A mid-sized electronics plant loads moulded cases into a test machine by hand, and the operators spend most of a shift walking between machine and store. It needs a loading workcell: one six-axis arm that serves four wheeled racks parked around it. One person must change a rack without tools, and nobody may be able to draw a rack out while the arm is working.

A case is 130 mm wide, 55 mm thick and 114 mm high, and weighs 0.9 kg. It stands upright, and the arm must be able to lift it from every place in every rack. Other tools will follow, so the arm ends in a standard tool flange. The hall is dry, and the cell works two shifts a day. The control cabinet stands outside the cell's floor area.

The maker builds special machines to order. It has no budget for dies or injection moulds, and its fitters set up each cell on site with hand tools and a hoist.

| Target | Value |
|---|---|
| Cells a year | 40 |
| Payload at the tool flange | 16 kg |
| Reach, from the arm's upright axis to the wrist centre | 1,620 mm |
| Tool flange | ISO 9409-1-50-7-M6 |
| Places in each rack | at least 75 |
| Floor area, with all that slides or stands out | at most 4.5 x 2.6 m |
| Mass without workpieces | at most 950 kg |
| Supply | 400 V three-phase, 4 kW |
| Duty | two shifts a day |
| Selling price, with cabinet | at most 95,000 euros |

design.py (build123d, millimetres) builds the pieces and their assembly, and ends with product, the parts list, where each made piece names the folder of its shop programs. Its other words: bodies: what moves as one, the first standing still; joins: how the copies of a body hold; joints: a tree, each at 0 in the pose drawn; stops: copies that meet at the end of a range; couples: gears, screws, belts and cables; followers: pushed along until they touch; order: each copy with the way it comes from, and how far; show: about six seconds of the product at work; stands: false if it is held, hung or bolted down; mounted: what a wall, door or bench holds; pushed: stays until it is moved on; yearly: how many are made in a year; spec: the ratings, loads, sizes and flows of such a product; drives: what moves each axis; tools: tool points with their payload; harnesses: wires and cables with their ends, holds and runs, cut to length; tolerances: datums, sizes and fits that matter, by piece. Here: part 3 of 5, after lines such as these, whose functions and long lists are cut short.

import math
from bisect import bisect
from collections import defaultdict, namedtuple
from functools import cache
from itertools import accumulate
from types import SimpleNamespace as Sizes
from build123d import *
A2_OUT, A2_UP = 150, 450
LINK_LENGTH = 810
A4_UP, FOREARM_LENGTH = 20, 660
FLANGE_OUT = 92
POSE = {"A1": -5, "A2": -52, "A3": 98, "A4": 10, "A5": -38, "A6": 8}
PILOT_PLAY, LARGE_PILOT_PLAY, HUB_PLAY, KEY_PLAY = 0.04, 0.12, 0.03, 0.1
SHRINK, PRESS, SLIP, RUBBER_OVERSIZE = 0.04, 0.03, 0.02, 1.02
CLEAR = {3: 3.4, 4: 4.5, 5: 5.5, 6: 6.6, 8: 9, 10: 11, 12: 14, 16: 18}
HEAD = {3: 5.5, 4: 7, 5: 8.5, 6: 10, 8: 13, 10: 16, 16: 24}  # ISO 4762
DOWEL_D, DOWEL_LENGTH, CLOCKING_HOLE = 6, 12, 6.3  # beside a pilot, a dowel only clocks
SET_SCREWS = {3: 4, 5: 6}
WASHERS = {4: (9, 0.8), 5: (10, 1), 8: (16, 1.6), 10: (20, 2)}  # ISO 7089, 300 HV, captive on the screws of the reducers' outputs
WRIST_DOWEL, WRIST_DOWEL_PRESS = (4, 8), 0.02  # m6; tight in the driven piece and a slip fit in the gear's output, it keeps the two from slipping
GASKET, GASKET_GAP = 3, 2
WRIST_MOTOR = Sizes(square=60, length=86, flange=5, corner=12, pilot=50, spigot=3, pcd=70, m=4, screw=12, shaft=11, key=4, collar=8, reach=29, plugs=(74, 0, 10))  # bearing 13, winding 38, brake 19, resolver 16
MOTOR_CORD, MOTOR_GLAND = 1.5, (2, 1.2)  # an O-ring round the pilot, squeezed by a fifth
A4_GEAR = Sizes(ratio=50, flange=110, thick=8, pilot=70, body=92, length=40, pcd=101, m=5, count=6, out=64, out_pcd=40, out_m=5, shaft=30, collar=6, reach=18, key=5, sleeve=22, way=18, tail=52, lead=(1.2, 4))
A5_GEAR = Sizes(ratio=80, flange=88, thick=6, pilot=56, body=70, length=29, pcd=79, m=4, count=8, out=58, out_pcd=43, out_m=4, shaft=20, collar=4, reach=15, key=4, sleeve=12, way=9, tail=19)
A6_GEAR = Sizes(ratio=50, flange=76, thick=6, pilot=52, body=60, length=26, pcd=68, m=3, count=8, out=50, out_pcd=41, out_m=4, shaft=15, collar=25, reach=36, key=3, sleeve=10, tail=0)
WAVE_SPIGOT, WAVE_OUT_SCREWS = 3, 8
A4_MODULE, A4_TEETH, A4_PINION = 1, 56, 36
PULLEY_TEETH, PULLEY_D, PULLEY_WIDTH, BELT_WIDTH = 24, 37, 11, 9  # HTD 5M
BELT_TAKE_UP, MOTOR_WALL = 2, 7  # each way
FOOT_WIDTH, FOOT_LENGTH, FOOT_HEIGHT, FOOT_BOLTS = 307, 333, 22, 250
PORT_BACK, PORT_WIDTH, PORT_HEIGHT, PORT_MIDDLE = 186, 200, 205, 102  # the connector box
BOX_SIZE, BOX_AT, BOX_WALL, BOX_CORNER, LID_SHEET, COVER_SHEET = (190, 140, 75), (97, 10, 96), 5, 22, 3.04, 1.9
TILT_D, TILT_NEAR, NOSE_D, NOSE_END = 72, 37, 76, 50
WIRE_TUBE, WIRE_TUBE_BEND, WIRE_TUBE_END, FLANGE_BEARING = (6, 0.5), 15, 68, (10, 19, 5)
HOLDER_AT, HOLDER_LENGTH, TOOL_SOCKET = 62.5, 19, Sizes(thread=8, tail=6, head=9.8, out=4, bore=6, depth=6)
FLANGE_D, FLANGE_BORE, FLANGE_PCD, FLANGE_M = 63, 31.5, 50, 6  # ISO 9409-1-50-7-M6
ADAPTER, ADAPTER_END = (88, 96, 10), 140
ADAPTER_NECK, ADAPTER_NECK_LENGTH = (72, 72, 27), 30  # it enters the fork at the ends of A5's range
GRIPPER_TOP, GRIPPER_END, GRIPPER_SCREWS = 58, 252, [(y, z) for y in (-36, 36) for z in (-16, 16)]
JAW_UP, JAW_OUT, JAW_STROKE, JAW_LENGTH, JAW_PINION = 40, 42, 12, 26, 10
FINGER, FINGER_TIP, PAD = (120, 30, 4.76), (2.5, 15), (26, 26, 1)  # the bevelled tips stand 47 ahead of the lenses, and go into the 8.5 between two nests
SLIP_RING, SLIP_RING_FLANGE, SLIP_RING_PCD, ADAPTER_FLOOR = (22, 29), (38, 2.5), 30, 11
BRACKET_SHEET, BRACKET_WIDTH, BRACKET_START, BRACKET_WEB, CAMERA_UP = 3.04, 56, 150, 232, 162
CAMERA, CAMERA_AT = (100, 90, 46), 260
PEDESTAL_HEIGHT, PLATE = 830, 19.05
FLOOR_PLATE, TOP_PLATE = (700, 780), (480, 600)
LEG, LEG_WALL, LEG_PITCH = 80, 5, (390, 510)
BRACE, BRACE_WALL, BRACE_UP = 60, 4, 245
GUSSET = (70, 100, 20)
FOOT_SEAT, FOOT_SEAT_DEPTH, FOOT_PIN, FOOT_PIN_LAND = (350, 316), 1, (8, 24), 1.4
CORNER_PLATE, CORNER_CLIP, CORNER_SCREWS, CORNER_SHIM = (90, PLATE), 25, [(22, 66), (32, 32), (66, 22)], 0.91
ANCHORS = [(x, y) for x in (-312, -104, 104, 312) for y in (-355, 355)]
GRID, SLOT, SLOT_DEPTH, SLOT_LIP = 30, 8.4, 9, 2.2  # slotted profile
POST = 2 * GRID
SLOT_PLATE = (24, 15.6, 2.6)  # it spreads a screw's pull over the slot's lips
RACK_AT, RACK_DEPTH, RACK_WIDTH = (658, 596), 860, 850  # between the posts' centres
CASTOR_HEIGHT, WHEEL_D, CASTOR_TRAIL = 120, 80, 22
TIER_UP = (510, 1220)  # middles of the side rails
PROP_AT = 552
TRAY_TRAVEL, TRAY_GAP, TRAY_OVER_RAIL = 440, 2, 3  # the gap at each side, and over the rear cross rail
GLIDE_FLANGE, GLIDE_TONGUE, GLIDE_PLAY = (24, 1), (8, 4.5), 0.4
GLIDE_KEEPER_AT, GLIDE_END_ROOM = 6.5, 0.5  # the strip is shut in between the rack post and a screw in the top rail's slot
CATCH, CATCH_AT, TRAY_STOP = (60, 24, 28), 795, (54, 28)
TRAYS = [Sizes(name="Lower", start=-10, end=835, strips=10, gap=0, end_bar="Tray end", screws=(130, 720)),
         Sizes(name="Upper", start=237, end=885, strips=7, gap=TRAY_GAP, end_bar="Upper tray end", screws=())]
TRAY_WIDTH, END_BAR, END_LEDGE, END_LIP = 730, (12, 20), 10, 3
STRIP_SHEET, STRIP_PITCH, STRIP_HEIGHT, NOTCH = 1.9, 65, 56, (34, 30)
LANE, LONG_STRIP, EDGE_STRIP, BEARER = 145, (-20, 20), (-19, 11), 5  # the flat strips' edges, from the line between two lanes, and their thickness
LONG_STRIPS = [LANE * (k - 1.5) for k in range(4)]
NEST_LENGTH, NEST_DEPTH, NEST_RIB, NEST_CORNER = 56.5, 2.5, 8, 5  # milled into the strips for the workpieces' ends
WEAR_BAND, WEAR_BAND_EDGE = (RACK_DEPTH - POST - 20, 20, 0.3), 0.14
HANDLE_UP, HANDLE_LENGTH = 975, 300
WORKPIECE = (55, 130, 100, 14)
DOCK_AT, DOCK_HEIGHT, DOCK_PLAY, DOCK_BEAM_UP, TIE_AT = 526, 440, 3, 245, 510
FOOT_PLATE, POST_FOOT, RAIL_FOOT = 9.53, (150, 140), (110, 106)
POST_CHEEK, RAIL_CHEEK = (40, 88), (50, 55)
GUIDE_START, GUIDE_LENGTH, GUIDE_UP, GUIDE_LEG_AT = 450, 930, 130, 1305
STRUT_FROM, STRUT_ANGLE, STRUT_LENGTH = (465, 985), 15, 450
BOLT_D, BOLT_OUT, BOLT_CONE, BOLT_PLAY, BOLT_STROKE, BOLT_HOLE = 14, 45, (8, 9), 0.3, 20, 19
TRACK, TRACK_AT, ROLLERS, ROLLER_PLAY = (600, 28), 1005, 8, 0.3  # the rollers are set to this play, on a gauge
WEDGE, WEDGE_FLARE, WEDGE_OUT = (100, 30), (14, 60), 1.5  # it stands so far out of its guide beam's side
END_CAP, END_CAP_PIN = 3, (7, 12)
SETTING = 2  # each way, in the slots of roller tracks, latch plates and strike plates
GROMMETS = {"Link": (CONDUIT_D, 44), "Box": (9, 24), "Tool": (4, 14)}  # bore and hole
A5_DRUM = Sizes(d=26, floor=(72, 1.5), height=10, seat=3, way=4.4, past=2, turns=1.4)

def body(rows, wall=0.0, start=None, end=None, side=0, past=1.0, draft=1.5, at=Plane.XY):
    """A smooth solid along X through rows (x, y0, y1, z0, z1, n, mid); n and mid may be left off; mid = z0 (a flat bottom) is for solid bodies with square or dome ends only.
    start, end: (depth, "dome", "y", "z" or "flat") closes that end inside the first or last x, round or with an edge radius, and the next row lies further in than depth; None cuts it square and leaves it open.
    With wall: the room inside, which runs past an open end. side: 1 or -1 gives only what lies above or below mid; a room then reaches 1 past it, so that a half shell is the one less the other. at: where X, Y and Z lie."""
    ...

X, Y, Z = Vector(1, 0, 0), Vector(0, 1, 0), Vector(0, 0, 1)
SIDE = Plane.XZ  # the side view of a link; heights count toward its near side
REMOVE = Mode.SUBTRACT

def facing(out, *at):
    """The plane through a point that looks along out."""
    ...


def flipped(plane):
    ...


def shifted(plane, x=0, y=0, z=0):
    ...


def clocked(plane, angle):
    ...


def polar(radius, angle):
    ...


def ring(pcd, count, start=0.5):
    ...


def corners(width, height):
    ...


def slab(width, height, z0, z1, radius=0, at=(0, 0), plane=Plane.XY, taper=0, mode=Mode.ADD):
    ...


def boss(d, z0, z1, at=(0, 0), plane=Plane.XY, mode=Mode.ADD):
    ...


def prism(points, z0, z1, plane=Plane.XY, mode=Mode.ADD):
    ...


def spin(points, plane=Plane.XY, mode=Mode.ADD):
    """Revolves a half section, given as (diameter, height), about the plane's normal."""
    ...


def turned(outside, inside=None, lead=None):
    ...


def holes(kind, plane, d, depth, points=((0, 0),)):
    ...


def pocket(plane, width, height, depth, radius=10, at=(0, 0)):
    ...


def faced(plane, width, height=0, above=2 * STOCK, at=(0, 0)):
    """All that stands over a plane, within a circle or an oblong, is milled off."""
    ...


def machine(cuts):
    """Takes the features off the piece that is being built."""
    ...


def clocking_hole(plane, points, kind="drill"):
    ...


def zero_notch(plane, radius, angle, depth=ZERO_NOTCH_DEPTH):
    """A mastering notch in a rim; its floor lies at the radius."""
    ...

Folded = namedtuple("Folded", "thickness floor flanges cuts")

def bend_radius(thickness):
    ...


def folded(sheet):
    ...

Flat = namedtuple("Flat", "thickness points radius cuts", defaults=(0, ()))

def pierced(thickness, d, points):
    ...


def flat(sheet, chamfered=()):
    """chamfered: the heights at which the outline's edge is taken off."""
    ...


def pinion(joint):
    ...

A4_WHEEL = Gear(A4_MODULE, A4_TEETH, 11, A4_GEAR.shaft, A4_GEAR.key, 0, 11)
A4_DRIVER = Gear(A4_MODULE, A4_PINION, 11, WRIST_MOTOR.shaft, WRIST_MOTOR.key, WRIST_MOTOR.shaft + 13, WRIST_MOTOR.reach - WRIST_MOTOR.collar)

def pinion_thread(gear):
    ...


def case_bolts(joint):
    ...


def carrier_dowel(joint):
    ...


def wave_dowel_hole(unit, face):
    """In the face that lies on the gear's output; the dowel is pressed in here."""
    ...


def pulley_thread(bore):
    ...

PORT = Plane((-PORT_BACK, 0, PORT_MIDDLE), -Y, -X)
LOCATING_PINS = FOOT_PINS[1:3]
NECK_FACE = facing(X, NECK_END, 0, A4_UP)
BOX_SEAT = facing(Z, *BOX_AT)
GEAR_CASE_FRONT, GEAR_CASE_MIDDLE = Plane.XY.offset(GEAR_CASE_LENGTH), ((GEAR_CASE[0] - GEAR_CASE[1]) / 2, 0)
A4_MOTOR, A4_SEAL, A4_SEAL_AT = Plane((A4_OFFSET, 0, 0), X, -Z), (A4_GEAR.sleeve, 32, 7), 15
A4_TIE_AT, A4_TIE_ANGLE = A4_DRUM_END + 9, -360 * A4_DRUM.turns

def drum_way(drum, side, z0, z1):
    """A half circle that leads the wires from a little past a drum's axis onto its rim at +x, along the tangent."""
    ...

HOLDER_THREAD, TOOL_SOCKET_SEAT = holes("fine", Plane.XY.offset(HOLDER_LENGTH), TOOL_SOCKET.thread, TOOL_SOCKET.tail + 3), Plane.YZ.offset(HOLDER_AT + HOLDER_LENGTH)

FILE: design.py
def make_a5_drum():
    """Its floor keeps the coil off pulley and belt. The tool's wires come out by a groove, at whose end they are tied"""
    drum, (floor, thickness), bore = A5_DRUM, A5_DRUM.floor, A5_GEAR.sleeve + 0.1
    with BuildPart() as piece:
        spin([(bore, 0), (floor, 0), (floor, thickness), (drum.d, thickness), (drum.d, drum.height), (A5_GEAR.way, drum.height), (A5_GEAR.way, drum.seat), (bore, drum.seat)])
        drum_way(drum, 1, drum.seat, drum.height)
        slab(2, 3, thickness, drum.height, at=(drum.d / 2 - 4, 0), mode=REMOVE)  # for the tie
        slab(6, 3, thickness, 2 * thickness, at=(drum.d / 2 - 2, 0), mode=REMOVE)
    return piece.part


FLANGE_THICK = FLANGE_OUT - NOSE_END - A6_GEAR.length
FLANGE_FACE, FLANGE_HOLES = Plane.XY.offset(FLANGE_THICK), ring(FLANGE_PCD, 8, 2)  # the first is the pin's
TOOL_FLANGE = ([(FLANGE_D - PILOT_PLAY, -WAVE_SPIGOT, FLANGE_THICK)], [(A6_GEAR.out, -WAVE_SPIGOT, 0), (FLANGE_BEARING[1] + HUB_PLAY, 0, FLANGE_BEARING[2]),
                                                                        (FLANGE_BEARING[1] - 2, FLANGE_BEARING[2], FLANGE_THICK - 6), (FLANGE_BORE, FLANGE_THICK - 6, FLANGE_THICK)])
FLANGE_CUTS = [*holes("tap", FLANGE_FACE, FLANGE_M, 11, FLANGE_HOLES[1:]), *holes("ream", FLANGE_FACE, DOWEL_D, DOWEL_LENGTH / 2 + 1.5, FLANGE_HOLES[:1]),
               *holes("drill", FLANGE_FACE, CLEAR[4], FLANGE_THICK, ring(A6_GEAR.out_pcd, WAVE_OUT_SCREWS)), *holes("spot", FLANGE_FACE, 7.5, FLANGE_THICK - 8, ring(A6_GEAR.out_pcd, WAVE_OUT_SCREWS)),
               *wave_dowel_hole(A6_GEAR, flipped(Plane.XY)), *zero_notch(flipped(Plane.XY.offset(-WAVE_SPIGOT)), FLANGE_D / 2 - 4, 0, 2.5)]


def make_tool_flange():
    with BuildPart() as flange:
        turned(*TOOL_FLANGE)
        machine(FLANGE_CUTS)
    return flange.part


# ---------------------------------------------------------------- Tool
ADAPTER_LENGTH = ADAPTER_END - FLANGE_OUT
ADAPTER_FRONT, ADAPTER_WAY = Plane.XY.offset(ADAPTER_LENGTH), facing(Y, 0, ADAPTER_NECK[1] / 2, 20)
ADAPTER_CUTS = [*holes("seat", flipped(Plane.XY.offset(-3)), FLANGE_D, 3), *clocking_hole(flipped(Plane.XY), [(0, -FLANGE_PCD / 2)]),
                *holes("pocket", ADAPTER_FRONT, 62, ADAPTER_LENGTH - ADAPTER_FLOOR), *holes("drill", Plane.XY.offset(ADAPTER_FLOOR), 20, 12),
                *holes("tap", Plane.XY.offset(ADAPTER_FLOOR), 3, 6.5, ring(SLIP_RING_PCD, 2, 0)),
                *holes("drill", Plane.XY.offset(ADAPTER_FLOOR), CLEAR[FLANGE_M], 12, FLANGE_HOLES[1::2]), *holes("tap", ADAPTER_FRONT, 5, 14, GRIPPER_SCREWS)]
ADAPTER_PORTS = holes("drill", ADAPTER_WAY, GROMMETS["Tool"][1], 7)


def make_tool_adapter():
    with BuildPart() as adapter:
        slab(*ADAPTER_NECK[:2], -WAVE_SPIGOT, ADAPTER_NECK_LENGTH, ADAPTER_NECK[2])
        slab(*ADAPTER[:2], ADAPTER_NECK_LENGTH, ADAPTER_LENGTH, ADAPTER[2])
        machine(ADAPTER_CUTS + ADAPTER_PORTS)
    return adapter.part


def slip_ring_rotor(gap):
    return [(10 + 2 * gap, 4 - gap), (14 + 2 * gap, 4 - gap), (14 + 2 * gap, SLIP_RING[1] - 4 + gap), (0, SLIP_RING[1] - 4 + gap)]


def make_slip_ring():
    """A capsule that turns with the tool, so that A6 twists no wire"""
    with BuildPart() as capsule:
        turned([(SLIP_RING_FLANGE[0], 0, SLIP_RING_FLANGE[1]), (SLIP_RING[0], SLIP_RING_FLANGE[1], SLIP_RING[1])])
        spin([(0, 0), (10.1, 0), *slip_ring_rotor(0.05)], mode=REMOVE)
        machine(pierced(SLIP_RING_FLANGE[1], CLEAR[3], ring(SLIP_RING_PCD, 2, 0)))
    return capsule.part


def make_slip_ring_rotor():
    """Its plug, on a flexible coupling, goes into the wrist's socket as the adapter goes on; the socket's keyway holds it still"""
    mouth, nose = TOOL_SOCKET_SEAT.origin.X + TOOL_SOCKET.out - FLANGE_OUT - ADAPTER_FLOOR, TOOL_SOCKET.bore - 0.05
    with BuildPart() as rotor:
        spin([(0, mouth - 5), (nose - 1, mouth - 5), (nose, mouth - 4.5), (nose, mouth + 1), (10, mouth + 1), (10, -10), (7, -9), (7, -3), (10, -2), *slip_ring_rotor(0)])
        slab(1.4, 1.45, mouth - 2.5, mouth + 1, at=(nose / 2, 0))
    return rotor.part


MODULE_SCREWS = [(162, 0), (214, 0)]
GRIPPER_THREADS = holes("tap", Plane.XY.offset(GRIPPER_TOP), 5, 12, MODULE_SCREWS)
JAW_SCREWS = [(x, y) for x in (8, 20) for y in (-7, 7)]  # two rows take the finger's moment
CAMERA_SCREWS = [(x, y) for x in (0, 40) for y in (-18, 18)]
GUARD_SCREWS = [(-28, -22), (-28, 22)]
CAMERA_THREADS = holes("tap", flipped(Plane.XY), 4, 11, CAMERA_SCREWS) + holes("tap", Plane.XY.offset(CAMERA[2]), 4, 10, GUARD_SCREWS)


def make_gripper():
    """An electric parallel gripper: flange, motor housing, and a head with the jaws' T-slot."""
    with BuildPart() as gripper:
        slab(ADAPTER[0], 84, ADAPTER_END, ADAPTER_END + 8, 8, (0, 7), Plane.YZ)
        slab(58, GRIPPER_TOP + 24, ADAPTER_END + 8, GRIPPER_END - 30, 6, (0, GRIPPER_TOP / 2 - 12), Plane.YZ)
        slab(76, 20, -44, 44, 9, (188, 0), SIDE)
        slab(132, 2 * (GRIPPER_TOP - JAW_UP), GRIPPER_END - 36, GRIPPER_END, 3, (0, JAW_UP), Plane.YZ)
        slab(8.1, 22.1, -62, 62, at=(GRIPPER_END - 10, JAW_UP), plane=SIDE, mode=REMOVE)
        slab(8, 14.1, -62, 62, at=(GRIPPER_END - 3, JAW_UP), plane=SIDE, mode=REMOVE)
        boss(JAW_PINION, GRIPPER_END - 32, GRIPPER_END - 7, (0, JAW_UP), Plane.YZ, REMOVE)
        machine(holes("spot", Plane.YZ.offset(ADAPTER_END + 8), CLEAR[5], 8, GRIPPER_SCREWS) + GRIPPER_THREADS)
    return gripper.part


def make_gripper_pinion():
    with BuildPart() as shaft:
        turned([(JAW_PINION - 0.1, -32, -6.5)])
    return shaft.part


@cache
def make_gripper_jaw():
    """Its finger lies on y = 0."""
    with BuildPart() as jaw:
        slab(8, 22, -14, 15, at=(-10, 0), plane=SIDE)
        slab(8, 14, -14, 15, at=(-3, 0), plane=SIDE)
        slab(8, 6, 15, JAW_OUT + 2, at=(-10, JAW_PINION / 2 + 3), plane=SIDE)  # its rack
        slab(JAW_LENGTH - 1, 28, -14, 0, at=((JAW_LENGTH + 1) / 2, 0), plane=SIDE)
        machine(holes("spot", SIDE, CLEAR[4], 14, JAW_SCREWS) + holes("spot", flipped(SIDE.offset(-14)), 8, 2.5, JAW_SCREWS))
    return jaw.part


FINGER_BLANK = Flat(FINGER[2], [(2, -FINGER[1] / 2), (FINGER[0], -FINGER[1] / 2), (FINGER[0], FINGER[1] / 2), (2, FINGER[1] / 2)], 4,
                    holes("tap", Plane.XY.offset(FINGER[2]), 4, FINGER[2] + 2, JAW_SCREWS))
FINGER_PAD = Flat(PAD[2], corners(*PAD[:2]), 3)
BRACKET_BEND = bend_radius(BRACKET_SHEET)
CAMERA_BRACKET = Folded(BRACKET_SHEET, (BRACKET_START, BRACKET_WEB - BRACKET_BEND, -BRACKET_WIDTH / 2, BRACKET_WIDTH / 2),
                        [(X, BRACKET_WIDTH, [(1, CAMERA_UP - GRIPPER_TOP - 2 * (BRACKET_BEND + BRACKET_SHEET)), (-1, 74)])],
                        pierced(BRACKET_SHEET, CLEAR[5], MODULE_SCREWS) + holes("drill", facing(Z, CAMERA_AT, 0, CAMERA_UP - GRIPPER_TOP), CLEAR[4], BRACKET_SHEET, CAMERA_SCREWS))
CAMERA_GUARD = Flat(COVER_SHEET, corners(CAMERA[0] + 4, CAMERA[1] + 4), 8, pierced(COVER_SHEET, CLEAR[4], GUARD_SCREWS))


@cache
def make_finger():
    (length, width, _), (bevel, angle) = FINGER, FINGER_TIP
    with BuildPart() as finger:
        add(flat(FINGER_BLANK))
        prism([(length - bevel / math.tan(math.radians(angle)), 0), (length, 0), (length, bevel)], -width, width, SIDE, REMOVE)
    return finger.part


@cache
def make_finger_pad():
    return flat(FINGER_PAD)


def make_camera_bracket():
    return folded(CAMERA_BRACKET)


def make_camera_guard():
    return flat(CAMERA_GUARD)


def make_tool_module():
    """It splits the tool's supply and Ethernet between gripper and camera."""
    (x0, _), (x1, _) = MODULE_SCREWS
    with BuildPart() as module:
        slab(x1 - x0 + 18, 54, 0, 40, 5, ((x0 + x1) / 2, 0))
        for x, y in corners(22, 30):
            boss(15, 40, 48, ((x0 + x1) / 2 + x, y))  # capped spare ports
        machine(holes("spot", Plane.XY.offset(40), 10, 33, MODULE_SCREWS) + pierced(7, CLEAR[5], MODULE_SCREWS))
    return module.part


def make_camera():
    with BuildPart() as camera:
        slab(*CAMERA[:2], 0, CAMERA[2], 7)
        for y in (-24, 24):
            spin([(0, 0), (36, 0), (36, 16), (30, 16), (28, 10), (0, 10)], facing(X, CAMERA[0] / 2 - 1, y, CAMERA[2] / 2 - 2))
        machine(CAMERA_THREADS)
    return camera.part


# ---------------------------------------------------------------- Pedestal
FRAME_TOP = PEDESTAL_HEIGHT - PLATE - CORNER_SHIM
LEG_LENGTH = FRAME_TOP - PLATE
TUBES = {"Leg": (LEG, LEG_WALL, LEG_LENGTH), "Short brace": (BRACE, BRACE_WALL, LEG_PITCH[0] - LEG), "Long brace": (BRACE, BRACE_WALL, LEG_PITCH[1] - LEG)}
FLOOR_BLANK = Flat(PLATE, corners(*FLOOR_PLATE), 20, pierced(PLATE, CLEAR[16], ANCHORS))
TOP_BLANK = Flat(PLATE, corners(*TOP_PLATE), 5, pierced(PLATE, 12, [(x, y) for x in (-195, 195) for y in (-185, -215, -245)]))
TOP_SEAT = clocked(Plane.XY.offset(PLATE - FOOT_SEAT_DEPTH), 90)  # its axes are the base's
TOP_CUTS = [*faced(TOP_SEAT, *FOOT_SEAT, FOOT_SEAT_DEPTH, ((FOOT_WIDTH / 2 - PORT_BACK) / 2, 0)),
            *holes("tap", TOP_SEAT, 16, PLATE + 4, corners(FOOT_BOLTS, FOOT_BOLTS)), *holes("ream", TOP_SEAT, FOOT_PIN[0] - PRESS, FOOT_PIN[1] / 2 + 1.5, LOCATING_PINS)]
CORNER_SEATS = [clocked(facing(Z, *at, 0), 180 + 90 * k) for k, at in enumerate(corners(LEG_PITCH[0] - BRACE, LEG_PITCH[1] - BRACE))]
TOP_THREADS = [cut for seat in CORNER_SEATS for cut in holes("tap", flipped(seat), 8, 11.5, [(x, -y) for x, y in CORNER_SCREWS])]
CORNER_OUTLINE = [(CORNER_CLIP, 0), (CORNER_PLATE[0], 0), (CORNER_PLATE[0], CORNER_CLIP), (CORNER_CLIP, CORNER_PLATE[0]), (0, CORNER_PLATE[0]), (0, CORNER_CLIP)]
CORNER_BLANK, SHIM_BLANK = (Flat(thickness, CORNER_OUTLINE, 0, pierced(thickness, d, CORNER_SCREWS)) for thickness, d in ((CORNER_PLATE[1], 10), (CORNER_SHIM, 8.4)))
GUSSET_BLANK = Flat(PLATE, [(0, 0), (GUSSET[0], 0), (GUSSET[0], GUSSET[2]), (GUSSET[2], GUSSET[1]), (0, GUSSET[1])])


def tube_vent(name):
    size, wall, length = TUBES[name]
    return holes("drill", facing(-Y, 0, -size / 2, length / 2), 5, wall + 1)  # lets the air out in welding


@cache
def make_tube(name):
    size, wall, length = TUBES[name]
    with BuildPart() as tube:
        slab(size, size, 0, length, 2 * wall)
        slab(size - 2 * wall, size - 2 * wall, 0, length, wall, mode=REMOVE)
        machine(tube_vent(name))
    return tube.part


def make_floor_plate():
    return flat(FLOOR_BLANK, chamfered=(0, PLATE))


def make_top_plate():
    return flat(TOP_BLANK._replace(cuts=TOP_BLANK.cuts + TOP_CUTS + TOP_THREADS), chamfered=(0, PLATE))


def make_corner_plate():
    return flat(CORNER_BLANK)


def make_levelling_shim():
    return flat(SHIM_BLANK)


def make_gusset():
    return flat(GUSSET_BLANK)


# ---------------------------------------------------------------- Slotted profiles of the racks and docks
HANDS = {1: "Left", -1: "Right"}
RACK_TOP, DOCK_WIDTH = TIER_UP[1] + GRID, RACK_WIDTH + 2 * DOCK_PLAY
# Width, height and length. A left and a right bar differ in their holes.
PAIRED_BARS = {"rack post": (POST, POST, RACK_TOP - CASTOR_HEIGHT), "short post": (POST, POST, TIER_UP[0] + GRID - CASTOR_HEIGHT),
               "tier rail": (POST, POST, RACK_DEPTH - POST), "top rail": (POST, POST, RACK_DEPTH - PROP_AT), "tier prop": (POST, GRID, TIER_UP[1] - TIER_UP[0] - POST),
               **{f"{tray.name.lower()} tray side": (GRID, GRID, tray.end - tray.start) for tray in TRAYS},
               "dock post": (POST, POST, DOCK_HEIGHT - POST - FOOT_PLATE), "guide beam": (POST, POST, GUIDE_LENGTH)}
BARS = {**{f"{hand} {name}": size for name, size in PAIRED_BARS.items() for hand in HANDS.values()},
        "Bottom rail": (GRID, POST, RACK_DEPTH - POST), "Cross rail": (GRID, POST, RACK_WIDTH - POST), "Latch rail": (GRID, POST, RACK_WIDTH - POST),
        "Dock beam": (POST, POST, 2 * RACK_AT[1] + DOCK_WIDTH + POST), "Bay beam": (POST, POST, DOCK_WIDTH - POST), "Tie beam": (POST, POST, 2 * DOCK_AT - POST),
        "Dock strut": (POST, POST, STRUT_LENGTH), "Guide leg": (POST, GRID, GUIDE_UP - GRID - FOOT_PLATE)}
BAR_CUTS = defaultdict(dict)  # each screw that is laid out below adds its holes


@cache
def profile_section(width, height):
    """The outline and the hollows of a profile with 8 mm slots on a 30 mm grid"""
    slot = [(SLOT / 2, 0), (SLOT / 2, SLOT_LIP), (8, SLOT_LIP), (8, 5), (SLOT / 2, SLOT_DEPTH)]
    hollow = [(4.5, 2.5), (4.5, 6), (9, 11.5), (9, 17), (3.5, 21.5)]
    edge, hollows = [], []
    for (a, b), length, half in zip(((1, 0), (0, 1), (-1, 0), (0, -1)), (height, width) * 2, (width / 2, height / 2) * 2):
        def on_side(shape, middle):
            both = [(middle - u, v) for u, v in shape] + [(middle + u, v) for u, v in shape[::-1]]
            return [(a * (half - v) - b * u, b * (half - v) + a * u) for u, v in both]
        edge.append(on_side([(length / 2, 0)], 0)[0])
        for k in range(length // GRID):
            edge += on_side(slot, GRID * (k + 0.5) - length / 2)
        if width == height == POST:
            hollows.append(on_side(hollow, 0))
    if width != height:
        middle = [(12.5, 4.5), (9, 4.5), (3.5, 9), (-3.5, 9), (-9, 4.5), (-12.5, 4.5)]
        hollows.append([(x, y)[::1 if width < height else -1] for x, y in middle + [(-x, -y) for x, y in middle]])
    return edge, hollows


@cache
def profile_sketch(width, height):
    edge, hollows = profile_section(width, height)
    with BuildSketch() as sketch:
        Polygon(*edge, align=None)
        for hollow in hollows:
            Polygon(*hollow, align=None, mode=REMOVE)
    return sketch.sketch


def make_bar(name):
    width, height, length = BARS[name]
    with BuildPart() as bar:
        extrude(profile_sketch(width, height), length, dir=Z)
        machine(BAR_CUTS[name].values())
    return bar.part


def setting_slots(thickness, points, across=False):
    """For M6 screws; they run along x, or across it."""
    size = (7 + 2 * SETTING, 7)[::-1 if across else 1]
    return [cut for at in points for cut in pocket(Plane.XY.offset(thickness), *size, thickness, 3, at)]


def strut_start(s):
    along = Vector(*polar(1, -s * (90 + STRUT_ANGLE)))
    return Plane((STRUT_FROM[0], s * STRUT_FROM[1], DOCK_HEIGHT - GRID), Z.cross(along), along)


def strut_joint(s, at_tie):
    """The seat of the plate on a strut's end, and its screws: two in a slot of the dock beam or tie beam, and two in one of the strut."""
    distance, way, line, slot = (STRUT_LENGTH - GRID, Y * -s, -TIE_AT - GRID / 2, X) if at_tie else (GRID, X, DOCK_AT - GRID / 2, Y * s)
    first = strut_start(s).from_local_coords((s * GRID / 2, GRID, distance))
    reach = line - first.dot(way)
    second = first + way * reach + slot * math.sqrt(STRUT_SCREWS[0] ** 2 - reach ** 2)
    face = Plane((first + second) / 2, second - first, Z)
    screws = [at + along * math.copysign(step, along.dot(face.origin - at)) for at, along, pitch in zip((second, first), (slot, strut_start(s).z_dir), STRUT_SCREWS[1:]) for step in (0, pitch)]
    return face, [tuple(face.to_local_coords(at))[:2] for at in screws]


BRACKET_HOLE, BRACKET_WALL = 40, 5

JOINING_PLATE = Flat(4.76, [(-15, -15), (75, -15), (75, 15), (15, 75), (-15, 75)], 3, pierced(4.76, CLEAR[6], [(60, 0), (0, 60)]))
STRUT_SCREWS = (90, 38, 20)  # between the outer two, along the beam's slot, and along the strut's
STRUT_PLATE, TIE_PLATE = (Flat(4.76, corners(STRUT_SCREWS[0] + 36, 70), 5, pierced(4.76, CLEAR[6], strut_joint(1, at_tie)[1])) for at_tie in (False, True))
POST_FOOT_BLANK = Flat(FOOT_PLATE, [(x - 12, y) for x, y in corners(*POST_FOOT)], 5, pierced(FOOT_PLATE, CLEAR[12], [(x - 12, y) for x, y in corners(114, 104)]))
POST_CHEEK_SCREWS, RAIL_CHEEK_SCREWS = [(0, y) for y in (-22, 4, 30)], [(-GRID / 2, 0), (GRID / 2, 0)]
POST_CHEEK_BLANK = Flat(FOOT_PLATE, corners(*POST_CHEEK), 0, pierced(FOOT_PLATE, CLEAR[6], POST_CHEEK_SCREWS))
RAIL_CHEEK_BLANK = Flat(4.76, corners(*RAIL_CHEEK), 0, pierced(4.76, CLEAR[6], RAIL_CHEEK_SCREWS))
# One guide foot serves both hands: its two anchors go into the pair of holes that lies outside the beam.
RAIL_FOOT_BLANK = Flat(FOOT_PLATE, [(x + 25, y) for x, y in corners(*RAIL_FOOT)], 5, pierced(FOOT_PLATE, CLEAR[10], [(x + 25, y) for x, y in corners(80, 78)])
                       + holes("tap", Plane.XY.offset(FOOT_PLATE), 6, FOOT_PLATE + 2, [(GRID + BRACKET_HOLE, 0)]))
LATCH_OUT, LATCH_SCREWS, LOCK_SCREWS = RACK_AT[0] - GRID / 2 - DOCK_AT, [(-GRID / 2, -25), (GRID / 2, 25)], [(0, -29), (0, 29)]
LATCH_PLATE = Flat(FOOT_PLATE, [(-GRID, -40), (LATCH_OUT + 26, -40), (LATCH_OUT + 26, 40), (-GRID, 40)], 5, setting_slots(FOOT_PLATE, LATCH_SCREWS)
                   + pierced(FOOT_PLATE, 16, [(LATCH_OUT, 0)]) + holes("tap", facing(Z, LATCH_OUT, 0, FOOT_PLATE), 5, FOOT_PLATE + 2, LOCK_SCREWS))
STRIKE_SCREWS, WEDGE_SCREWS = [(0, -28), (0, 28)], [(15, 0), (50, 0)]
STRIKE_PLATE = Flat(4.76, corners(GRID - 2, 76), 3, setting_slots(4.76, STRIKE_SCREWS) + pocket(Plane.XY.offset(4.76), BOLT_D + BOLT_PLAY, BOLT_D + 6, 4.76, 5))
WEDGE_FACE = GRID / 2 + WEDGE_OUT
ENTRY_WEDGE = Flat(FOOT_PLATE, [(0, WEDGE_FACE), (0, WEDGE_FACE - WEDGE[1]), (WEDGE[0], WEDGE_FACE - WEDGE[1]), (WEDGE[0], WEDGE_FACE - WEDGE_FLARE[0]), (WEDGE[0] - WEDGE_FLARE[1], WEDGE_FACE)], 3,
                     pierced(FOOT_PLATE, CLEAR[6], WEDGE_SCREWS))


def make_joining_plate():
    return flat(JOINING_PLATE)


def make_strut_plate():
    return flat(STRUT_PLATE)


def make_tie_plate():
    return flat(TIE_PLATE)


def make_strike_plate():
    return flat(STRIKE_PLATE)


def make_entry_wedge():
    return flat(ENTRY_WEDGE)


def make_end_cap():
    """Its ribbed pin is driven into the profile's core, and two lugs stand in the slots."""
    d, length = END_CAP_PIN
    with BuildPart() as cap:
        slab(POST, POST, 0, END_CAP, 3)
        spin([(0, -length), (d - 1, -length), (d + 0.09, 1 - length), (d + 0.09, 0), (0, 0)])
        boss(16, END_CAP - 1, END_CAP, mode=REMOVE)
        for s in (1, -1):
            slab(SLOT - 0.4, 2, -4, 0, at=(s * GRID / 2, s * (GRID - 1)))
    return cap.part


def make_post_foot():
    return flat(POST_FOOT_BLANK)


def make_guide_foot():
    return flat(RAIL_FOOT_BLANK)


def make_post_cheek():
    return flat(POST_CHEEK_BLANK)


def make_guide_cheek():
    return flat(RAIL_CHEEK_BLANK)


def make_wear_band():
    """The dock's rollers run on it. It is a length of precision strip, which is sold with round edges."""
    length, width, thickness = WEAR_BAND
    with BuildPart() as band:
        slab(width, thickness, -length / 2, length / 2, WEAR_BAND_EDGE, (0, thickness / 2), Plane.YZ)
    return band.part


def make_slot_plate():
    """Its leaf spring presses on the slot's floor, and keeps it in place until the screw is in."""
    (length, width, thickness), floor = SLOT_PLATE, SLOT_DEPTH - SLOT_LIP
    with BuildPart() as plate:
        slab(length, width, 0, thickness)
        prism([(length / 2 + x, z) for x, z in ((-3.4, thickness), (-3, thickness), (0, floor - 0.3), (2, floor - 0.3), (2, floor), (-0.2, floor))], -3, 3, SIDE)
        machine(pierced(thickness, SLOT, [(0, 0)]))
    return plate.part


def make_latch_plate():
    return flat(LATCH_PLATE)


def make_corner_bracket():
    """Its legs lie along +x and +y."""
    with BuildPart() as bracket:
        prism([(0, 0), (POST - 2, 0), (POST - 2, BRACKET_WALL), (BRACKET_WALL, POST - 2), (0, POST - 2)], -14, 14)
        slab(POST, POST, -11, 11, at=(GRID + BRACKET_WALL, GRID + BRACKET_WALL), mode=REMOVE)
        machine(holes("spot", facing(-Y, BRACKET_HOLE, 0, 0), CLEAR[6], BRACKET_WALL) + holes("spot", facing(-X, 0, BRACKET_HOLE, 0), CLEAR[6], BRACKET_WALL))
    return bracket.part


# ---------------------------------------------------------------- Trays
FLOOR_UP = GRID / 2 - SLOT / 2  # the edge strips lie in the tray sides' slots


def cross_strip():
    half, (width, height) = TRAY_WIDTH / 2 - TRAY_GAP - 1, NOTCH
    notches = [p for y in LONG_STRIPS for p in [(y - width / 2, 0), (y - width / 2, height), (y + width / 2, height), (y + width / 2, 0)]]
    return Flat(STRIP_SHEET, [(-half, 0), *notches, (half, 0), (half, STRIP_HEIGHT - 12), (half + 24, STRIP_HEIGHT - 12), (half + 24, STRIP_HEIGHT), (-half, STRIP_HEIGHT)])


def tray_width(tray):
    """Between its sides."""
    return TRAY_WIDTH - 2 * tray.gap


def edge_strip(tray):
    return tuple(edge - tray.gap for edge in EDGE_STRIP)


def strip_length(tray):
    return tray.end - tray.start - 2 * END_BAR[0] - 1


def strip_places(tray):
    """From the tray's middle."""
    return [STRIP_PITCH * (k - (tray.strips - 1) / 2) for k in range(tray.strips)]


def nest_places(tray):
    """One at the arm's end, and one between each two cross strips. The last cross strip marks the arm's reach: behind it the flat strips are plain."""
    return [4 - (strip_length(tray) - NEST_LENGTH) / 2, *[x + STRIP_PITCH / 2 for x in strip_places(tray)[:-1]]]


def nest_sides(edges):
    return [-1, 1] if edges == LONG_STRIP else [-1]


def make_cross_strip():
    return flat(cross_strip())


def make_flat_strip(tray, edges):
    with BuildPart() as strip:
        slab(strip_length(tray), edges[1] - edges[0], 0, BEARER, at=(0, sum(edges) / 2))
        machine([cut for x in nest_places(tray) for s in nest_sides(edges) for cut in pocket(Plane.XY.offset(BEARER), NEST_LENGTH, GRID, NEST_DEPTH, NEST_CORNER, (x, s * (NEST_RIB + GRID) / 2))])
    return strip.part


END_GROOVE = (SLOT / 2 - BEARER - 0.2, SLOT / 2)  # y points down; the flat strips' ends lie between a lip and a ledge
END_SECTION = [*corners(*END_BAR)[1:3], *[(END_BAR[0] / 2 + x, y) for x, y in ((END_LIP, -END_BAR[1] / 2), (END_LIP, END_GROOVE[0]), (0, END_GROOVE[0]),
                                                                                (0, END_GROOVE[1]), (END_LEDGE, END_GROOVE[1]), (END_LEDGE, END_BAR[1] / 2))]]


def end_bar_cuts(tray):
    return holes("tap", flipped(Plane.XY), 4, 16) + holes("tap", Plane.XY.offset(tray_width(tray)), 4, 16)


def make_tray_end(tray):
    with BuildPart() as bar:
        prism(END_SECTION, 0, tray_width(tray))
        machine(end_bar_cuts(tray))
    return bar.part


GLIDE_START = PROP_AT - GRID + GLIDE_KEEPER_AT + HEAD[4] / 2 + GLIDE_END_ROOM
GLIDE_LENGTH = RACK_DEPTH - GRID - GLIDE_START - GLIDE_END_ROOM
CATCH_SCREWS, TRAY_STOP_SCREWS = ring(GRID, 2, 0), ring(22, 2, 0)
TRAY_STOP_BLANK = Flat(FOOT_PLATE, corners(*TRAY_STOP), 2, setting_slots(FOOT_PLATE, TRAY_STOP_SCREWS))  # the rear pair is set on a gauge, and squares the nests to the dock


def glide_section():
    """y = 0 is the top rail's face. The foot lies in its slot, the flange guides the tray sideways, and the tongue carries the tray side by its slot."""
    (width, thick), (tongue, out), lip = GLIDE_FLANGE, GLIDE_TONGUE, SLOT_LIP + GLIDE_PLAY
    neck, foot, tip = SLOT / 2 - GLIDE_PLAY, SLOT_PLATE[1] / 2 - GLIDE_PLAY, thick + out
    half = [(neck, GLIDE_PLAY - SLOT_DEPTH), (foot, -lip - 2.5), (foot, -lip), (neck, -lip), (neck, 0),
            (width / 2, 0), (width / 2, thick), (tongue / 2, thick), (tongue / 2, tip - 0.5), (tongue / 2 - 0.5, tip)]
    return half + [(-x, y) for x, y in half[::-1]]


def make_glide_strip():
    """A length of guide profile for 8 mm slots, which runs dry"""
    with BuildPart() as strip:
        prism(glide_section(), 0, GLIDE_LENGTH)
    return strip.part


def make_tray_stop():
    return flat(TRAY_STOP_BLANK)


def make_workpiece():
    thick, width, height, crown = WORKPIECE
    with BuildPart() as block:
        with BuildSketch():
            with BuildLine():
                Polyline((-width / 2, height), (-width / 2, 0), (width / 2, 0), (width / 2, height))
                ThreePointArc((width / 2, height), (0, height + crown), (-width / 2, height))
            make_face()
        extrude(amount=thick, dir=Z)
    return block.part


# ---------------------------------------------------------------- Bought fittings of the racks and docks
AXLE = shifted(SIDE, CASTOR_TRAIL, WHEEL_D / 2)
HANDLE_SCREWS, SWITCH_SCREWS, TRACK_SCREWS, DOCK_BOX_SCREWS = ring(HANDLE_LENGTH - 30, 2, 0), ring(68, 2, 0), ring(TRACK[0] * (1 - 2 / ROLLERS), 2, 0), [(45, -100), (45, 100)]


def king_pin(gap):
    return [(d + 2 * gap * bool(d), CASTOR_HEIGHT - z) for d, z in ((0, 22 + gap), (36, 22 + gap), (36, 16 - gap), (24, 16 - gap), (24, 5.9))]


def make_castor_stem():
    with BuildPart() as stem:
        spin([*king_pin(0), (44, CASTOR_HEIGHT - 5.9), (44, CASTOR_HEIGHT), (12, CASTOR_HEIGHT), (12, CASTOR_HEIGHT + 22), (0, CASTOR_HEIGHT + 22)])
    return stem.part


def make_castor_fork(brake):
    """The two castors that go into the dock have no brake: a pedal could not swing round between the guide beams."""
    with BuildPart() as fork:
        spin([(0, CASTOR_HEIGHT - 28), (58, CASTOR_HEIGHT - 28), (58, CASTOR_HEIGHT - 12), (44, CASTOR_HEIGHT - 6), (0, CASTOR_HEIGHT - 6)])
        spin([*king_pin(0.05), (0, CASTOR_HEIGHT)], mode=REMOVE)
        cheek = [(-22, CASTOR_HEIGHT - 22), (-22, 78), (CASTOR_TRAIL - 10, WHEEL_D / 2 - 10), (CASTOR_TRAIL + 12, WHEEL_D / 2 - 10), (CASTOR_TRAIL + 16, CASTOR_HEIGHT - 22)]
        prism(cheek, 16, 19, SIDE)
        prism(cheek, -19, -16, SIDE)
        boss(10, -22, 22, plane=AXLE)
        if brake:
            prism([(20, 94), (62, 94), (92, 102), (92, 106), (62, 98), (20, 98)], -16, 16, SIDE)
    return fork.part


def make_castor_wheel():
    with BuildPart() as wheel:
        half = [(10.1, 15.9), (24, 15.9), (28, 8), (56, 8), (60, 14), (WHEEL_D - 6, 14), (WHEEL_D, 10)]
        spin(half + [(d, -z) for d, z in half[::-1]], AXLE)
    return wheel.part


def make_handle():
    with BuildPart() as handle:
        for at in HANDLE_SCREWS:
            slab(30, 28, 0, 56, 5, at)
        boss(24, HANDLE_SCREWS[1][0], HANDLE_SCREWS[0][0], (0, 42), Plane.YZ)
        machine(holes("spot", Plane.XY.offset(56), 12, 56 - BRACKET_WALL, HANDLE_SCREWS) + pierced(BRACKET_WALL, CLEAR[6], HANDLE_SCREWS))
    return handle.part


def sensor_block(length, height, screws, width=GRID):
    with BuildPart() as block:
        slab(length, width, 0, height, 3)
        machine(holes("spot", Plane.XY.offset(height), 11.5, height - BRACKET_WALL, screws) + pierced(BRACKET_WALL, CLEAR[6], screws))
    return block.part


def make_rack_switch():
    return sensor_block(90, 40, SWITCH_SCREWS)


def make_switch_target():
    """Its coded head faces the switch, middle to middle; its carrier runs on up the post."""
    with BuildPart() as target:
        add(sensor_block(90, 26, SWITCH_SCREWS))
        prism([(44, 0), (121, 0), (121, 26), (115, 26), (115, 6), (44, 6)], -12, 12, SIDE)
    return target.part


def make_tray_catch():
    """A rubber-faced magnet at either end stops the upper tray by one of its steel stops, and holds it there"""
    length, width, height = CATCH
    with BuildPart() as catch:
        add(sensor_block(length, height, CATCH_SCREWS, width))
        slab(GRID / 2, SLOT - 2 * GLIDE_PLAY, -SLOT_LIP, 0, 1)  # its tab stands in the rail's slot
    return catch.part


def make_dock_buffer():
    length = RACK_AT[0] - DOCK_AT - POST
    with BuildPart() as buffer:
        spin([(0, -19), (6, -19), (6, 0), (28, 0), (28, length - 6), (20, length), (0, length)])
    return buffer.part


def make_roller_track():
    """Its side rollers stand out of the beam, and hold the rack between them."""
    with BuildPart() as track:
        slab(*TRACK, 0, BRACKET_WALL)
        for k in range(ROLLERS):
            boss(GRID + 2 * (DOCK_PLAY - WEAR_BAND[2] - ROLLER_PLAY), BRACKET_WALL, 19, (TRACK[0] * ((k + 0.5) / ROLLERS - 0.5), 0))
        machine(setting_slots(BRACKET_WALL, TRACK_SCREWS, across=True))
    return track.part


def make_lock_solenoid():
    with BuildPart() as solenoid:
        slab(44, 72, 0, 4, 5)
        boss(42, 4, 84)
        spin([(0, 0), (BOLT_D + 0.1, 0), (BOLT_D + 0.1, 20), (22.2, 20), (22.2, 50 + BOLT_STROKE), (0, 50 + BOLT_STROKE)], mode=REMOVE)
        machine(pierced(4, CLEAR[5], LOCK_SCREWS))
    return solenoid.part


def make_lock_bolt():
    with BuildPart() as bolt:
        spin([(0, -BOLT_OUT), (BOLT_CONE[0], -BOLT_OUT), (BOLT_D, BOLT_CONE[1] - BOLT_OUT), (BOLT_D, 20), (22, 20), (22, 50), (0, 50)])
    return bolt.part


def make_dock_box():
    with BuildPart() as box:
        slab(160, 180, 0, 62, 6)
        slab(158, 178, 62, 64, 5)
        slab(160, 180, 64, 80, 6)
        slab(24, 222, 0, BRACKET_WALL, 4, (DOCK_BOX_SCREWS[0][0], 0))
        machine(pierced(BRACKET_WALL, CLEAR[6], DOCK_BOX_SCREWS))
    return box.part


def make_tie_mount():
    """A bridge for a cable tie, on a self-adhesive foot"""
    with BuildPart() as mount:
        slab(20, 20, 0, 2, 2)
        slab(12, 8, 2, 6)
        slab(6, 10, 2, 4.5, mode=REMOVE)
    return mount.part


# ---------------------------------------------------------------- Where the copies stand, in the order of assembly
BASE_FRAME = Pos(0, 0, PEDESTAL_HEIGHT - PLATE) * TOP_SEAT.location
COLUMN_FRAME = BASE_FRAME * Rot(0, 0, POSE["A1"])
LINK_FRAME = COLUMN_FRAME * Pos(A2_OUT, 0, A2_UP) * Rot(0, POSE["A2"], 0)
ELBOW_FRAME = LINK_FRAME * Pos(LINK_LENGTH, 0, 0) * Rot(0, POSE["A3"], 0)
FOREARM_FRAME = ELBOW_FRAME * Pos(FOREARM_LENGTH, 0, A4_UP) * Rot(POSE["A4"], 0, 0)
TILT_FRAME = FOREARM_FRAME * Rot(0, POSE["A5"], 0)
TOOL_FRAME = TILT_FRAME * Rot(POSE["A6"], 0, 0)
PANEL_FRAME, BOX_FRAME = BASE_FRAME * PORT.offset(GASKET_GAP).location, ELBOW_FRAME * BOX_SEAT.location

PLACES, BODIES, JOINS, JOINTS, COUPLES, STOPS, DRIVES = defaultdict(list), defaultdict(list), [], [], [], [], []
EARTH_SCREWS = {}
SLOT_STEPS = {}  # for each slotted bar, the step in which its slot plates are slid in from its open end


def point(frame, *at):
    return [round(v, 4) for v in (frame * Pos(Vector(*at))).position]


def direction(frame, way):
    return [round(v, 7) for v in (frame * Pos(way)).position - frame.position]


def place_of(copy):
    piece, _, number = copy.rpartition("-")
    return PLACES[piece][int(number) - 1]


def filled(steps):
    """The steps that have something to put."""
    return [{**step, "steps": filled(step["steps"])} if "group" in step else step for step in steps if step.get("put", True)]


class Bench:
    """A group that is built aside. Planes and ways are given in its frame."""

    def __init__(self, name, frame, body):
        self.name, self.frame, self.body, self.steps = name, frame, body, []

    def place(self, piece, plane=Plane.XY, body=None, **joins):
        PLACES[piece].append(self.frame * plane.location)
        copy = f"{piece}-{len(PLACES[piece])}"
        BODIES[body or self.body].append(copy)
        JOINS.extend([copy, other, how] for how, others in joins.items() for other in ([others] if isinstance(others, str) else others))
        return copy

    def fit(self, copies, way, travel=150):
        """way: where they come from, or a list of moves from their place outward."""
        how = {"path": [direction(self.frame, move) for move in way]} if isinstance(way, list) else {"from": direction(self.frame, way), "travel": travel}
        self.steps.append({"put": copies, **how} if self.steps else {"put": copies})
        for copy in copies:
            if (piece := copy.rpartition("-")[0]) in BARS:
                SLOT_STEPS[copy] = {"put": [], "from": direction(place_of(copy), -Z), "travel": BARS[piece][2] + GRID}
                self.steps.append(SLOT_STEPS[copy])
        return copies

    def put(self, piece, plane=Plane.XY, way=None, travel=150, body=None, **joins):
        return self.fit([self.place(piece, plane, body, **joins)], plane.z_dir if way is None else way, travel)[0]

    def several(self, piece, plane, points, way=None, travel=150, **joins):
        return self.fit([self.place(piece, shifted(plane, *p), **joins) for p in points], plane.z_dir if way is None else way, travel)

    def screws(self, m, length, plane, points=((0, 0),), travel=150, way=None):
        """Class 12.9 at the reducers. Short screws stretch too little to stay tight, and have a locking patch."""
        return self.several(f"Screw M{m}x{length}" + ", thread lock" * (length <= 25), plane, points, way, travel)

    def bolt_ring(self, m, length, plane, points, travel=150, low=False, way=None):
        """Screws with captive washers, as at a reducer's output."""
        self.several(f"Washer screw M{m}x{length}" + ", low head" * low, plane.offset(WASHERS[m][1]), points, way, travel)

    def hub(self, piece, plane, way, body, hole):
        """A keyed wheel, and its set screw in thread lock."""
        wheel, [cut] = self.put(piece, plane, way, body=body), hole
        self.put("Set screw" if cut.d == 3 else "Pinion set screw", Plane(plane.location * cut.plane.offset(2 + SET_SCREWS[cut.d] - cut.depth).location), travel=80, body=body)
        return wheel

    def take(self, other, way, travel=200):
        self.steps.append({"group": other.name, "steps": other.steps})
        self.fit(["@" + other.name], way, travel)

    def on(self, frame, body):
        self.frame, self.body = frame, body
        return self

    def joint(self, name, moves, plane, kind="hinge", **more):
        JOINTS.append({"name": name, "type": kind, "on": self.body, "moves": moves, "at": point(self.frame, plane.origin), "axis": direction(self.frame, plane.z_dir), **more})

    def drill(self, copy, cuts):
        piece = copy.rpartition("-")[0]
        for cut in cuts:
            plane = Plane(place_of(copy).inverse() * self.frame * cut.plane.location)
            at, out, far, back = (tuple(round(v, 3) + 0 for v in vector) for vector in (plane.origin, plane.z_dir, plane.offset(-GRID).origin, -plane.z_dir))
            if (cut.kind, far, back) not in BAR_CUTS[piece]:  # a hole through a narrow bar serves both its sides
                BAR_CUTS[piece][cut.kind, at, out] = cut._replace(plane=facing(Vector(out), *at))

    def bolt(self, through, into, face):
        """A screw goes in by an access hole; a steel plate in the far slot draws that slot's lips onto the next bar."""
        self.drill(through, holes("drill", face, HEAD[8] + 1, POST - SLOT_LIP - SLOT_PLATE[2]))
        self.drill(into, holes("tap", face.offset(-POST), 8, 24))
        lips = Plane(face.offset(SLOT_LIP - POST).origin, direction(self.frame.inverse() * place_of(through), Z), face.z_dir)
        SLOT_STEPS[through]["put"].append(self.place("Slot plate", lips, clamp=through))
        self.screws(8, 25, lips.offset(SLOT_PLATE[2]))

    def fasten(self, bars, face, points, grip=BRACKET_WALL):
        """Screws through a fitting, into the floors of the slots under it."""
        for bar, at in zip(bars, points):
            self.drill(bar, holes("tap", face, 6, 23, [at]))
        self.screws(6, 20 + math.ceil(grip), face.offset(grip), points, 80)

    def plate(self, piece, blank, bars, face, points, over=False):
        """A flat fitting and its screws; turned over, it serves the other hand."""
        self.put(piece, flipped(face.offset(blank.thickness)) if over else face, face.z_dir)
        self.fasten(bars, face, points, blank.thickness)

    def cap(self, bar, face):
        self.drill(bar, holes("drill", face, END_CAP_PIN[0], END_CAP_PIN[1] + 1))
        self.put("End cap", face, travel=30, press=bar)

    def foot(self, name, bar, at, cheek, face, screws):
        """A floor plate with an upright cheek welded on, which is screwed to the bar that stands on it."""
        shoe = Bench(f"foot of {bar}", self.frame, self.body)
        shoe.put(f"{name} cheek", face, Z, weld=shoe.put(f"{name} foot", facing(Z, *at, 0)))
        self.take(shoe, -Z)
        self.fasten([bar] * len(screws), face, screws, cheek.thickness)

    def bracket(self, corner, along, across, first, second):
        """A corner bracket, with one leg along the first bar (or a foot plate) and one along the second."""
        corner = Vector(corner)
        self.put("Corner bracket", Plane(corner, along, along.cross(across)), (along + across).normalized(), 40)
        if first:
            self.fasten([first], facing(across, corner + along * BRACKET_HOLE), [(0, 0)])
        else:
            self.screws(6, 14, facing(across, corner + along * BRACKET_HOLE).offset(BRACKET_WALL), travel=30)
        self.fasten([second], facing(along, corner + across * BRACKET_HOLE), [(0, 0)])


def pedestal():
    bench = Bench("pedestal", Pos(), "frame")
    floor = bench.put("Floor plate")
    legs = {at: bench.place("Leg", clocked(facing(Z, *at, PLATE), 180 * (at[1] < 0)), weld=floor) for at in corners(*LEG_PITCH)}  # MAG fillet welds throughout
    bench.fit(list(legs.values()), Z)
    x, y, braces = LEG_PITCH[0] / 2, LEG_PITCH[1] / 2, {}
    for z, up in ((BRACE_UP, Z), (FRAME_TOP - BRACE / 2, -Z)):
        for s in (1, -1):
            for piece, along, ends in (("Short brace", X, [(-x, s * y), (x, s * y)]), ("Long brace", Y, [(s * x, -y), (s * x, y)])):
                out = (X + Y - along) * s
                brace = braces[piece, s] = bench.put(piece, Plane(Vector(*ends[0], z) + along * LEG / 2, Z.cross(along), along), out, 200, weld=[legs[end] for end in ends])
                for end, way in zip(ends, (along, -along)) if along == X or z > BRACE_UP else ():
                    corner = Plane(Vector(*end, z) + way * LEG / 2 + up * BRACE / 2, way, way.cross(up))
                    bench.put("Gusset", corner.offset(-PLATE / 2), out, 200, weld=[brace, legs[end]])
    bench.fit([bench.place("Corner plate", seat.offset(FRAME_TOP - CORNER_PLATE[1]), weld=[braces["Long brace", a], braces["Short brace", b]]) for seat, (a, b) in zip(CORNER_SEATS, corners(2, 2))], Z)
    bench.fit([bench.place("Levelling shim", seat.offset(FRAME_TOP)) for seat in CORNER_SEATS], Z)
    top = bench.put("Top plate", Plane.XY.offset(PEDESTAL_HEIGHT - PLATE))
    for seat in CORNER_SEATS:
        bench.bolt_ring(8, 30, flipped(seat.offset(FRAME_TOP - CORNER_PLATE[1])), [(u, -v) for u, v in CORNER_SCREWS], way=[Z * -250, X * 2 * seat.origin.X])
    first, second = (Vector(*at, -FOOT_PIN[1] / 2) for at in LOCATING_PINS)
    for piece, at in (("Locating pin", first), ("Flatted locating pin", second)):
        bench.on(BASE_FRAME, "frame").put(piece, Plane(at, second - first, Z), press=top)
    return bench


def servo(bench, axis, size, plane, shaft):
    """A motor on its own bench."""
    motor = Bench(f"{axis} motor", bench.frame, bench.body)
    parts = motor.fit([motor.place(f"{size} motor", plane), motor.place(f"{size} rotor", shaft, f"{axis} rotor")], Z)
    bench.joint(f"{axis} rotor", f"{axis} rotor", plane)
    return motor, parts


def drive(axis, motor, rated, peak, speed, **more):
    """The torques are the lesser of what the motor gives through the gearing and what the reducer bears."""
    DRIVES.append({"joint": axis, "by": motor, "rated": rated, "peak": peak, "speed": speed, "brake": True, **more})


def cycloid_drive(bench, housing, axis, size, joint, stack, seat, ports, output, output_face, hand, rating):
    """Reducer, gears, seals and motor of one main axis, fitted to the housing that holds the reducer's case."""
    down, shaft, face = -stack.z_dir, f"{axis} input", Plane(bench.frame.inverse() * output_face)
    bench.put(f"{size} shaft seal", stack.offset(joint.roof), down, 200, press=housing)
    unit = Bench(f"{axis} reducer", bench.frame, bench.body)
    case, carrier, sleeve = unit.fit([unit.place(f"{size} reducer case", stack), unit.place(f"{size} reducer carrier", face, output), unit.place(f"{size} reducer input", stack, shaft)], Z)
    unit.put("Dowel", shifted(stack, joint.pcd / 2, 0, joint.seat - DOWEL_LENGTH / 2), press=case)
    unit.put("Dowel", shifted(face, *carrier_dowel(joint)[0], -DOWEL_LENGTH / 2), down, body=output, press=carrier)  # while the carrier's back is still open to the anvil
    wheel = unit.put(f"{size} centre gear", stack.offset(joint.gear[0]), body=shaft, press=sleeve)  # warmed; the input shaft stands on a tube anvil
    unit.put(f"{size} cable sleeve", stack, down, body=output, glue=carrier)
    unit.put(f"{size} O-ring", stack.offset(joint.seat - 1))
    bench.take(unit, down, 250)
    bench.screws(joint.m, joint.screw, flipped(stack.offset(joint.under)), case_bolts(joint), 200)
    rotor = clocked(Plane(seat.origin, stack.x_dir, stack.z_dir), 180 + 180 / joint.pinion)
    motor, parts = servo(bench, axis, size, seat, rotor)
    driver = motor.hub(f"{size} pinion", rotor.offset(joint.gear[0] - 1 - joint.motor_at), down, f"{axis} rotor", pinion_thread(pinion(joint)))
    motor.put(f"{size} motor O-ring", seat.offset(-MOTOR_GLAND[1] / 2), down)
    bench.take(motor, stack.z_dir, 320)
    bench.screws(joint.motor.m, joint.motor.screw, seat.offset(joint.motor.flange), ring(joint.motor.pcd, 4), 280)
    for port in ports:
        bench.put("Grease plug", port, travel=60)  # in thread sealant, which is not drawn
    bench.joint(shaft, shaft, stack)
    COUPLES.append({"follows": shaft, "drive": axis, "ratio": hand * joint.ratio, "between": [sleeve, carrier], "unit": True})
    COUPLES.append({"follows": f"{axis} rotor", "drive": shaft, "ratio": -joint.teeth / joint.pinion, "between": [driver, wheel]})
    drive(axis, parts, *rating)


def carrier_screws(bench, joint, face):
    bench.bolt_ring(joint.out_m, joint.out_screw, flipped(face.offset(-joint.out_wall)), ring(joint.out_pcd, joint.out_count), 260)


def wave_gear(bench, axis, unit, stack, output, angle, turn=0):
    """A strain wave gear on its own bench, with its cable sleeve."""
    gear, shaft = Bench(f"{axis} reducer", bench.frame, bench.body), f"{axis} input"
    _, flange, generator = gear.fit([gear.place(f"{axis} reducer case", stack), gear.place(f"{axis} reducer output", clocked(stack, angle), output), gear.place(f"{axis} wave generator", clocked(stack, turn), shaft)], Z)
    if unit.tail:
        gear.put(f"{axis} cable sleeve", flipped(stack.offset(unit.length)), body=output, glue=flange)
    bench.joint(shaft, shaft, stack if axis != "A5" else flipped(stack))
    COUPLES.append({"follows": shaft, "drive": axis, "ratio": -unit.ratio, "between": [generator, flange], "unit": True})
    return gear, generator


def dowelled(bench, piece, plane, unit, face):
    """The piece that a strain wave gear drives takes its dowel while it lies bare on the anvil, so that no press loads the gear's bearing."""
    copy, [hole] = bench.put(piece, plane), wave_dowel_hole(unit, face)
    bench.put("Wrist dowel", hole.plane.offset(-WRIST_DOWEL[1] / 2), press=copy)  # to half its length, by a punch with a stop collar
    return copy


def ball_bearing(bench, name, plane, way, outer, inner, seat="glue"):
    """Sealed on both sides (2RS). outer, inner: each ring's body and seat. The inner ring is pressed on, or slides on if it has no seat; the outer one is bedded in retaining compound, or lightly pressed in."""
    bench.fit([bench.place(f"{name} outer ring", plane, outer[0], **{seat: outer[1]}), bench.place(f"{name} inner ring", plane, inner[0], press=inner[1])], way, 80)

def a4_drive():
    """Reducer and motor are bedded in flange sealant, which is not drawn"""
    bench = Bench("A4 drive", ELBOW_FRAME * NECK_FACE.location, "elbow")
    case = bench.put("A4 gear case")
    bench.put("A4 shaft seal", flipped(Plane.XY.offset(A4_SEAL_AT)), Z, press=case)
    gear, generator = wave_gear(bench, "A4", A4_GEAR, GEAR_CASE_FRONT, "forearm", POSE["A4"])
    wheel = gear.put("A4 gear", GEAR_CASE_FRONT.offset(-A4_GEAR.collar - A4_WHEEL.width), -Z, body="A4 input", glue=generator)
    bench.take(gear, Z)
    bench.screws(A4_GEAR.m, 20, GEAR_CASE_FRONT.offset(A4_GEAR.thick), ring(A4_GEAR.pcd, A4_GEAR.count))
    rotor = clocked(A4_MOTOR, 180 / A4_PINION)
    motor, parts = servo(bench, "A4", "Wrist", A4_MOTOR, rotor)
    driver = motor.hub("A4 pinion", rotor.offset(-WRIST_MOTOR.reach), Z, "A4 rotor", pinion_thread(A4_DRIVER))
    bench.take(motor, -Z)
    bench.screws(WRIST_MOTOR.m, WRIST_MOTOR.screw, A4_MOTOR.offset(WRIST_MOTOR.flange), ring(WRIST_MOTOR.pcd, 4))
    bench.put("A4 cable drum", clocked(Plane.XY, POSE["A4"] + A4_TIE_ANGLE), -Z, body="forearm", glue="A4 cable sleeve-1")
    COUPLES.append({"follows": "A4 rotor", "drive": "A4 input", "ratio": A4_TEETH / A4_PINION, "between": [driver, wheel]})
    drive("A4", parts, 51, 127, 430)
    return bench


def belt_drive(bench, axis, seat, shaft, driven, rating, **more):
    motor, parts = servo(bench, axis, "Wrist", seat, seat)
    bench.take(motor, seat.z_dir)
    bench.several("Motor nut", flipped(seat.offset(-MOTOR_WALL)), ring(WRIST_MOTOR.pcd, 4))
    bench.screws(WRIST_MOTOR.m, 16, seat.offset(WRIST_MOTOR.flange), ring(WRIST_MOTOR.pcd, 4))
    wheel = seat.offset(-WRIST_MOTOR.reach)
    pulley = bench.hub("Motor pulley", wheel, -seat.z_dir, f"{axis} rotor", pulley_thread(WRIST_MOTOR.shaft))
    belt = bench.place(f"{axis} belt", facing(seat.z_dir, 0, wheel.origin.Y, 0).offset((PULLEY_WIDTH - BELT_WIDTH) / 2))
    bench.steps.append({"put": [belt], "in_place": "wound"})  # an endless belt: it goes on together with the motor's pulley
    COUPLES.append({"follows": f"{axis} rotor", "drive": shaft, "between": [pulley, driven], "belt": belt})
    drive(axis, parts, *rating, **more)
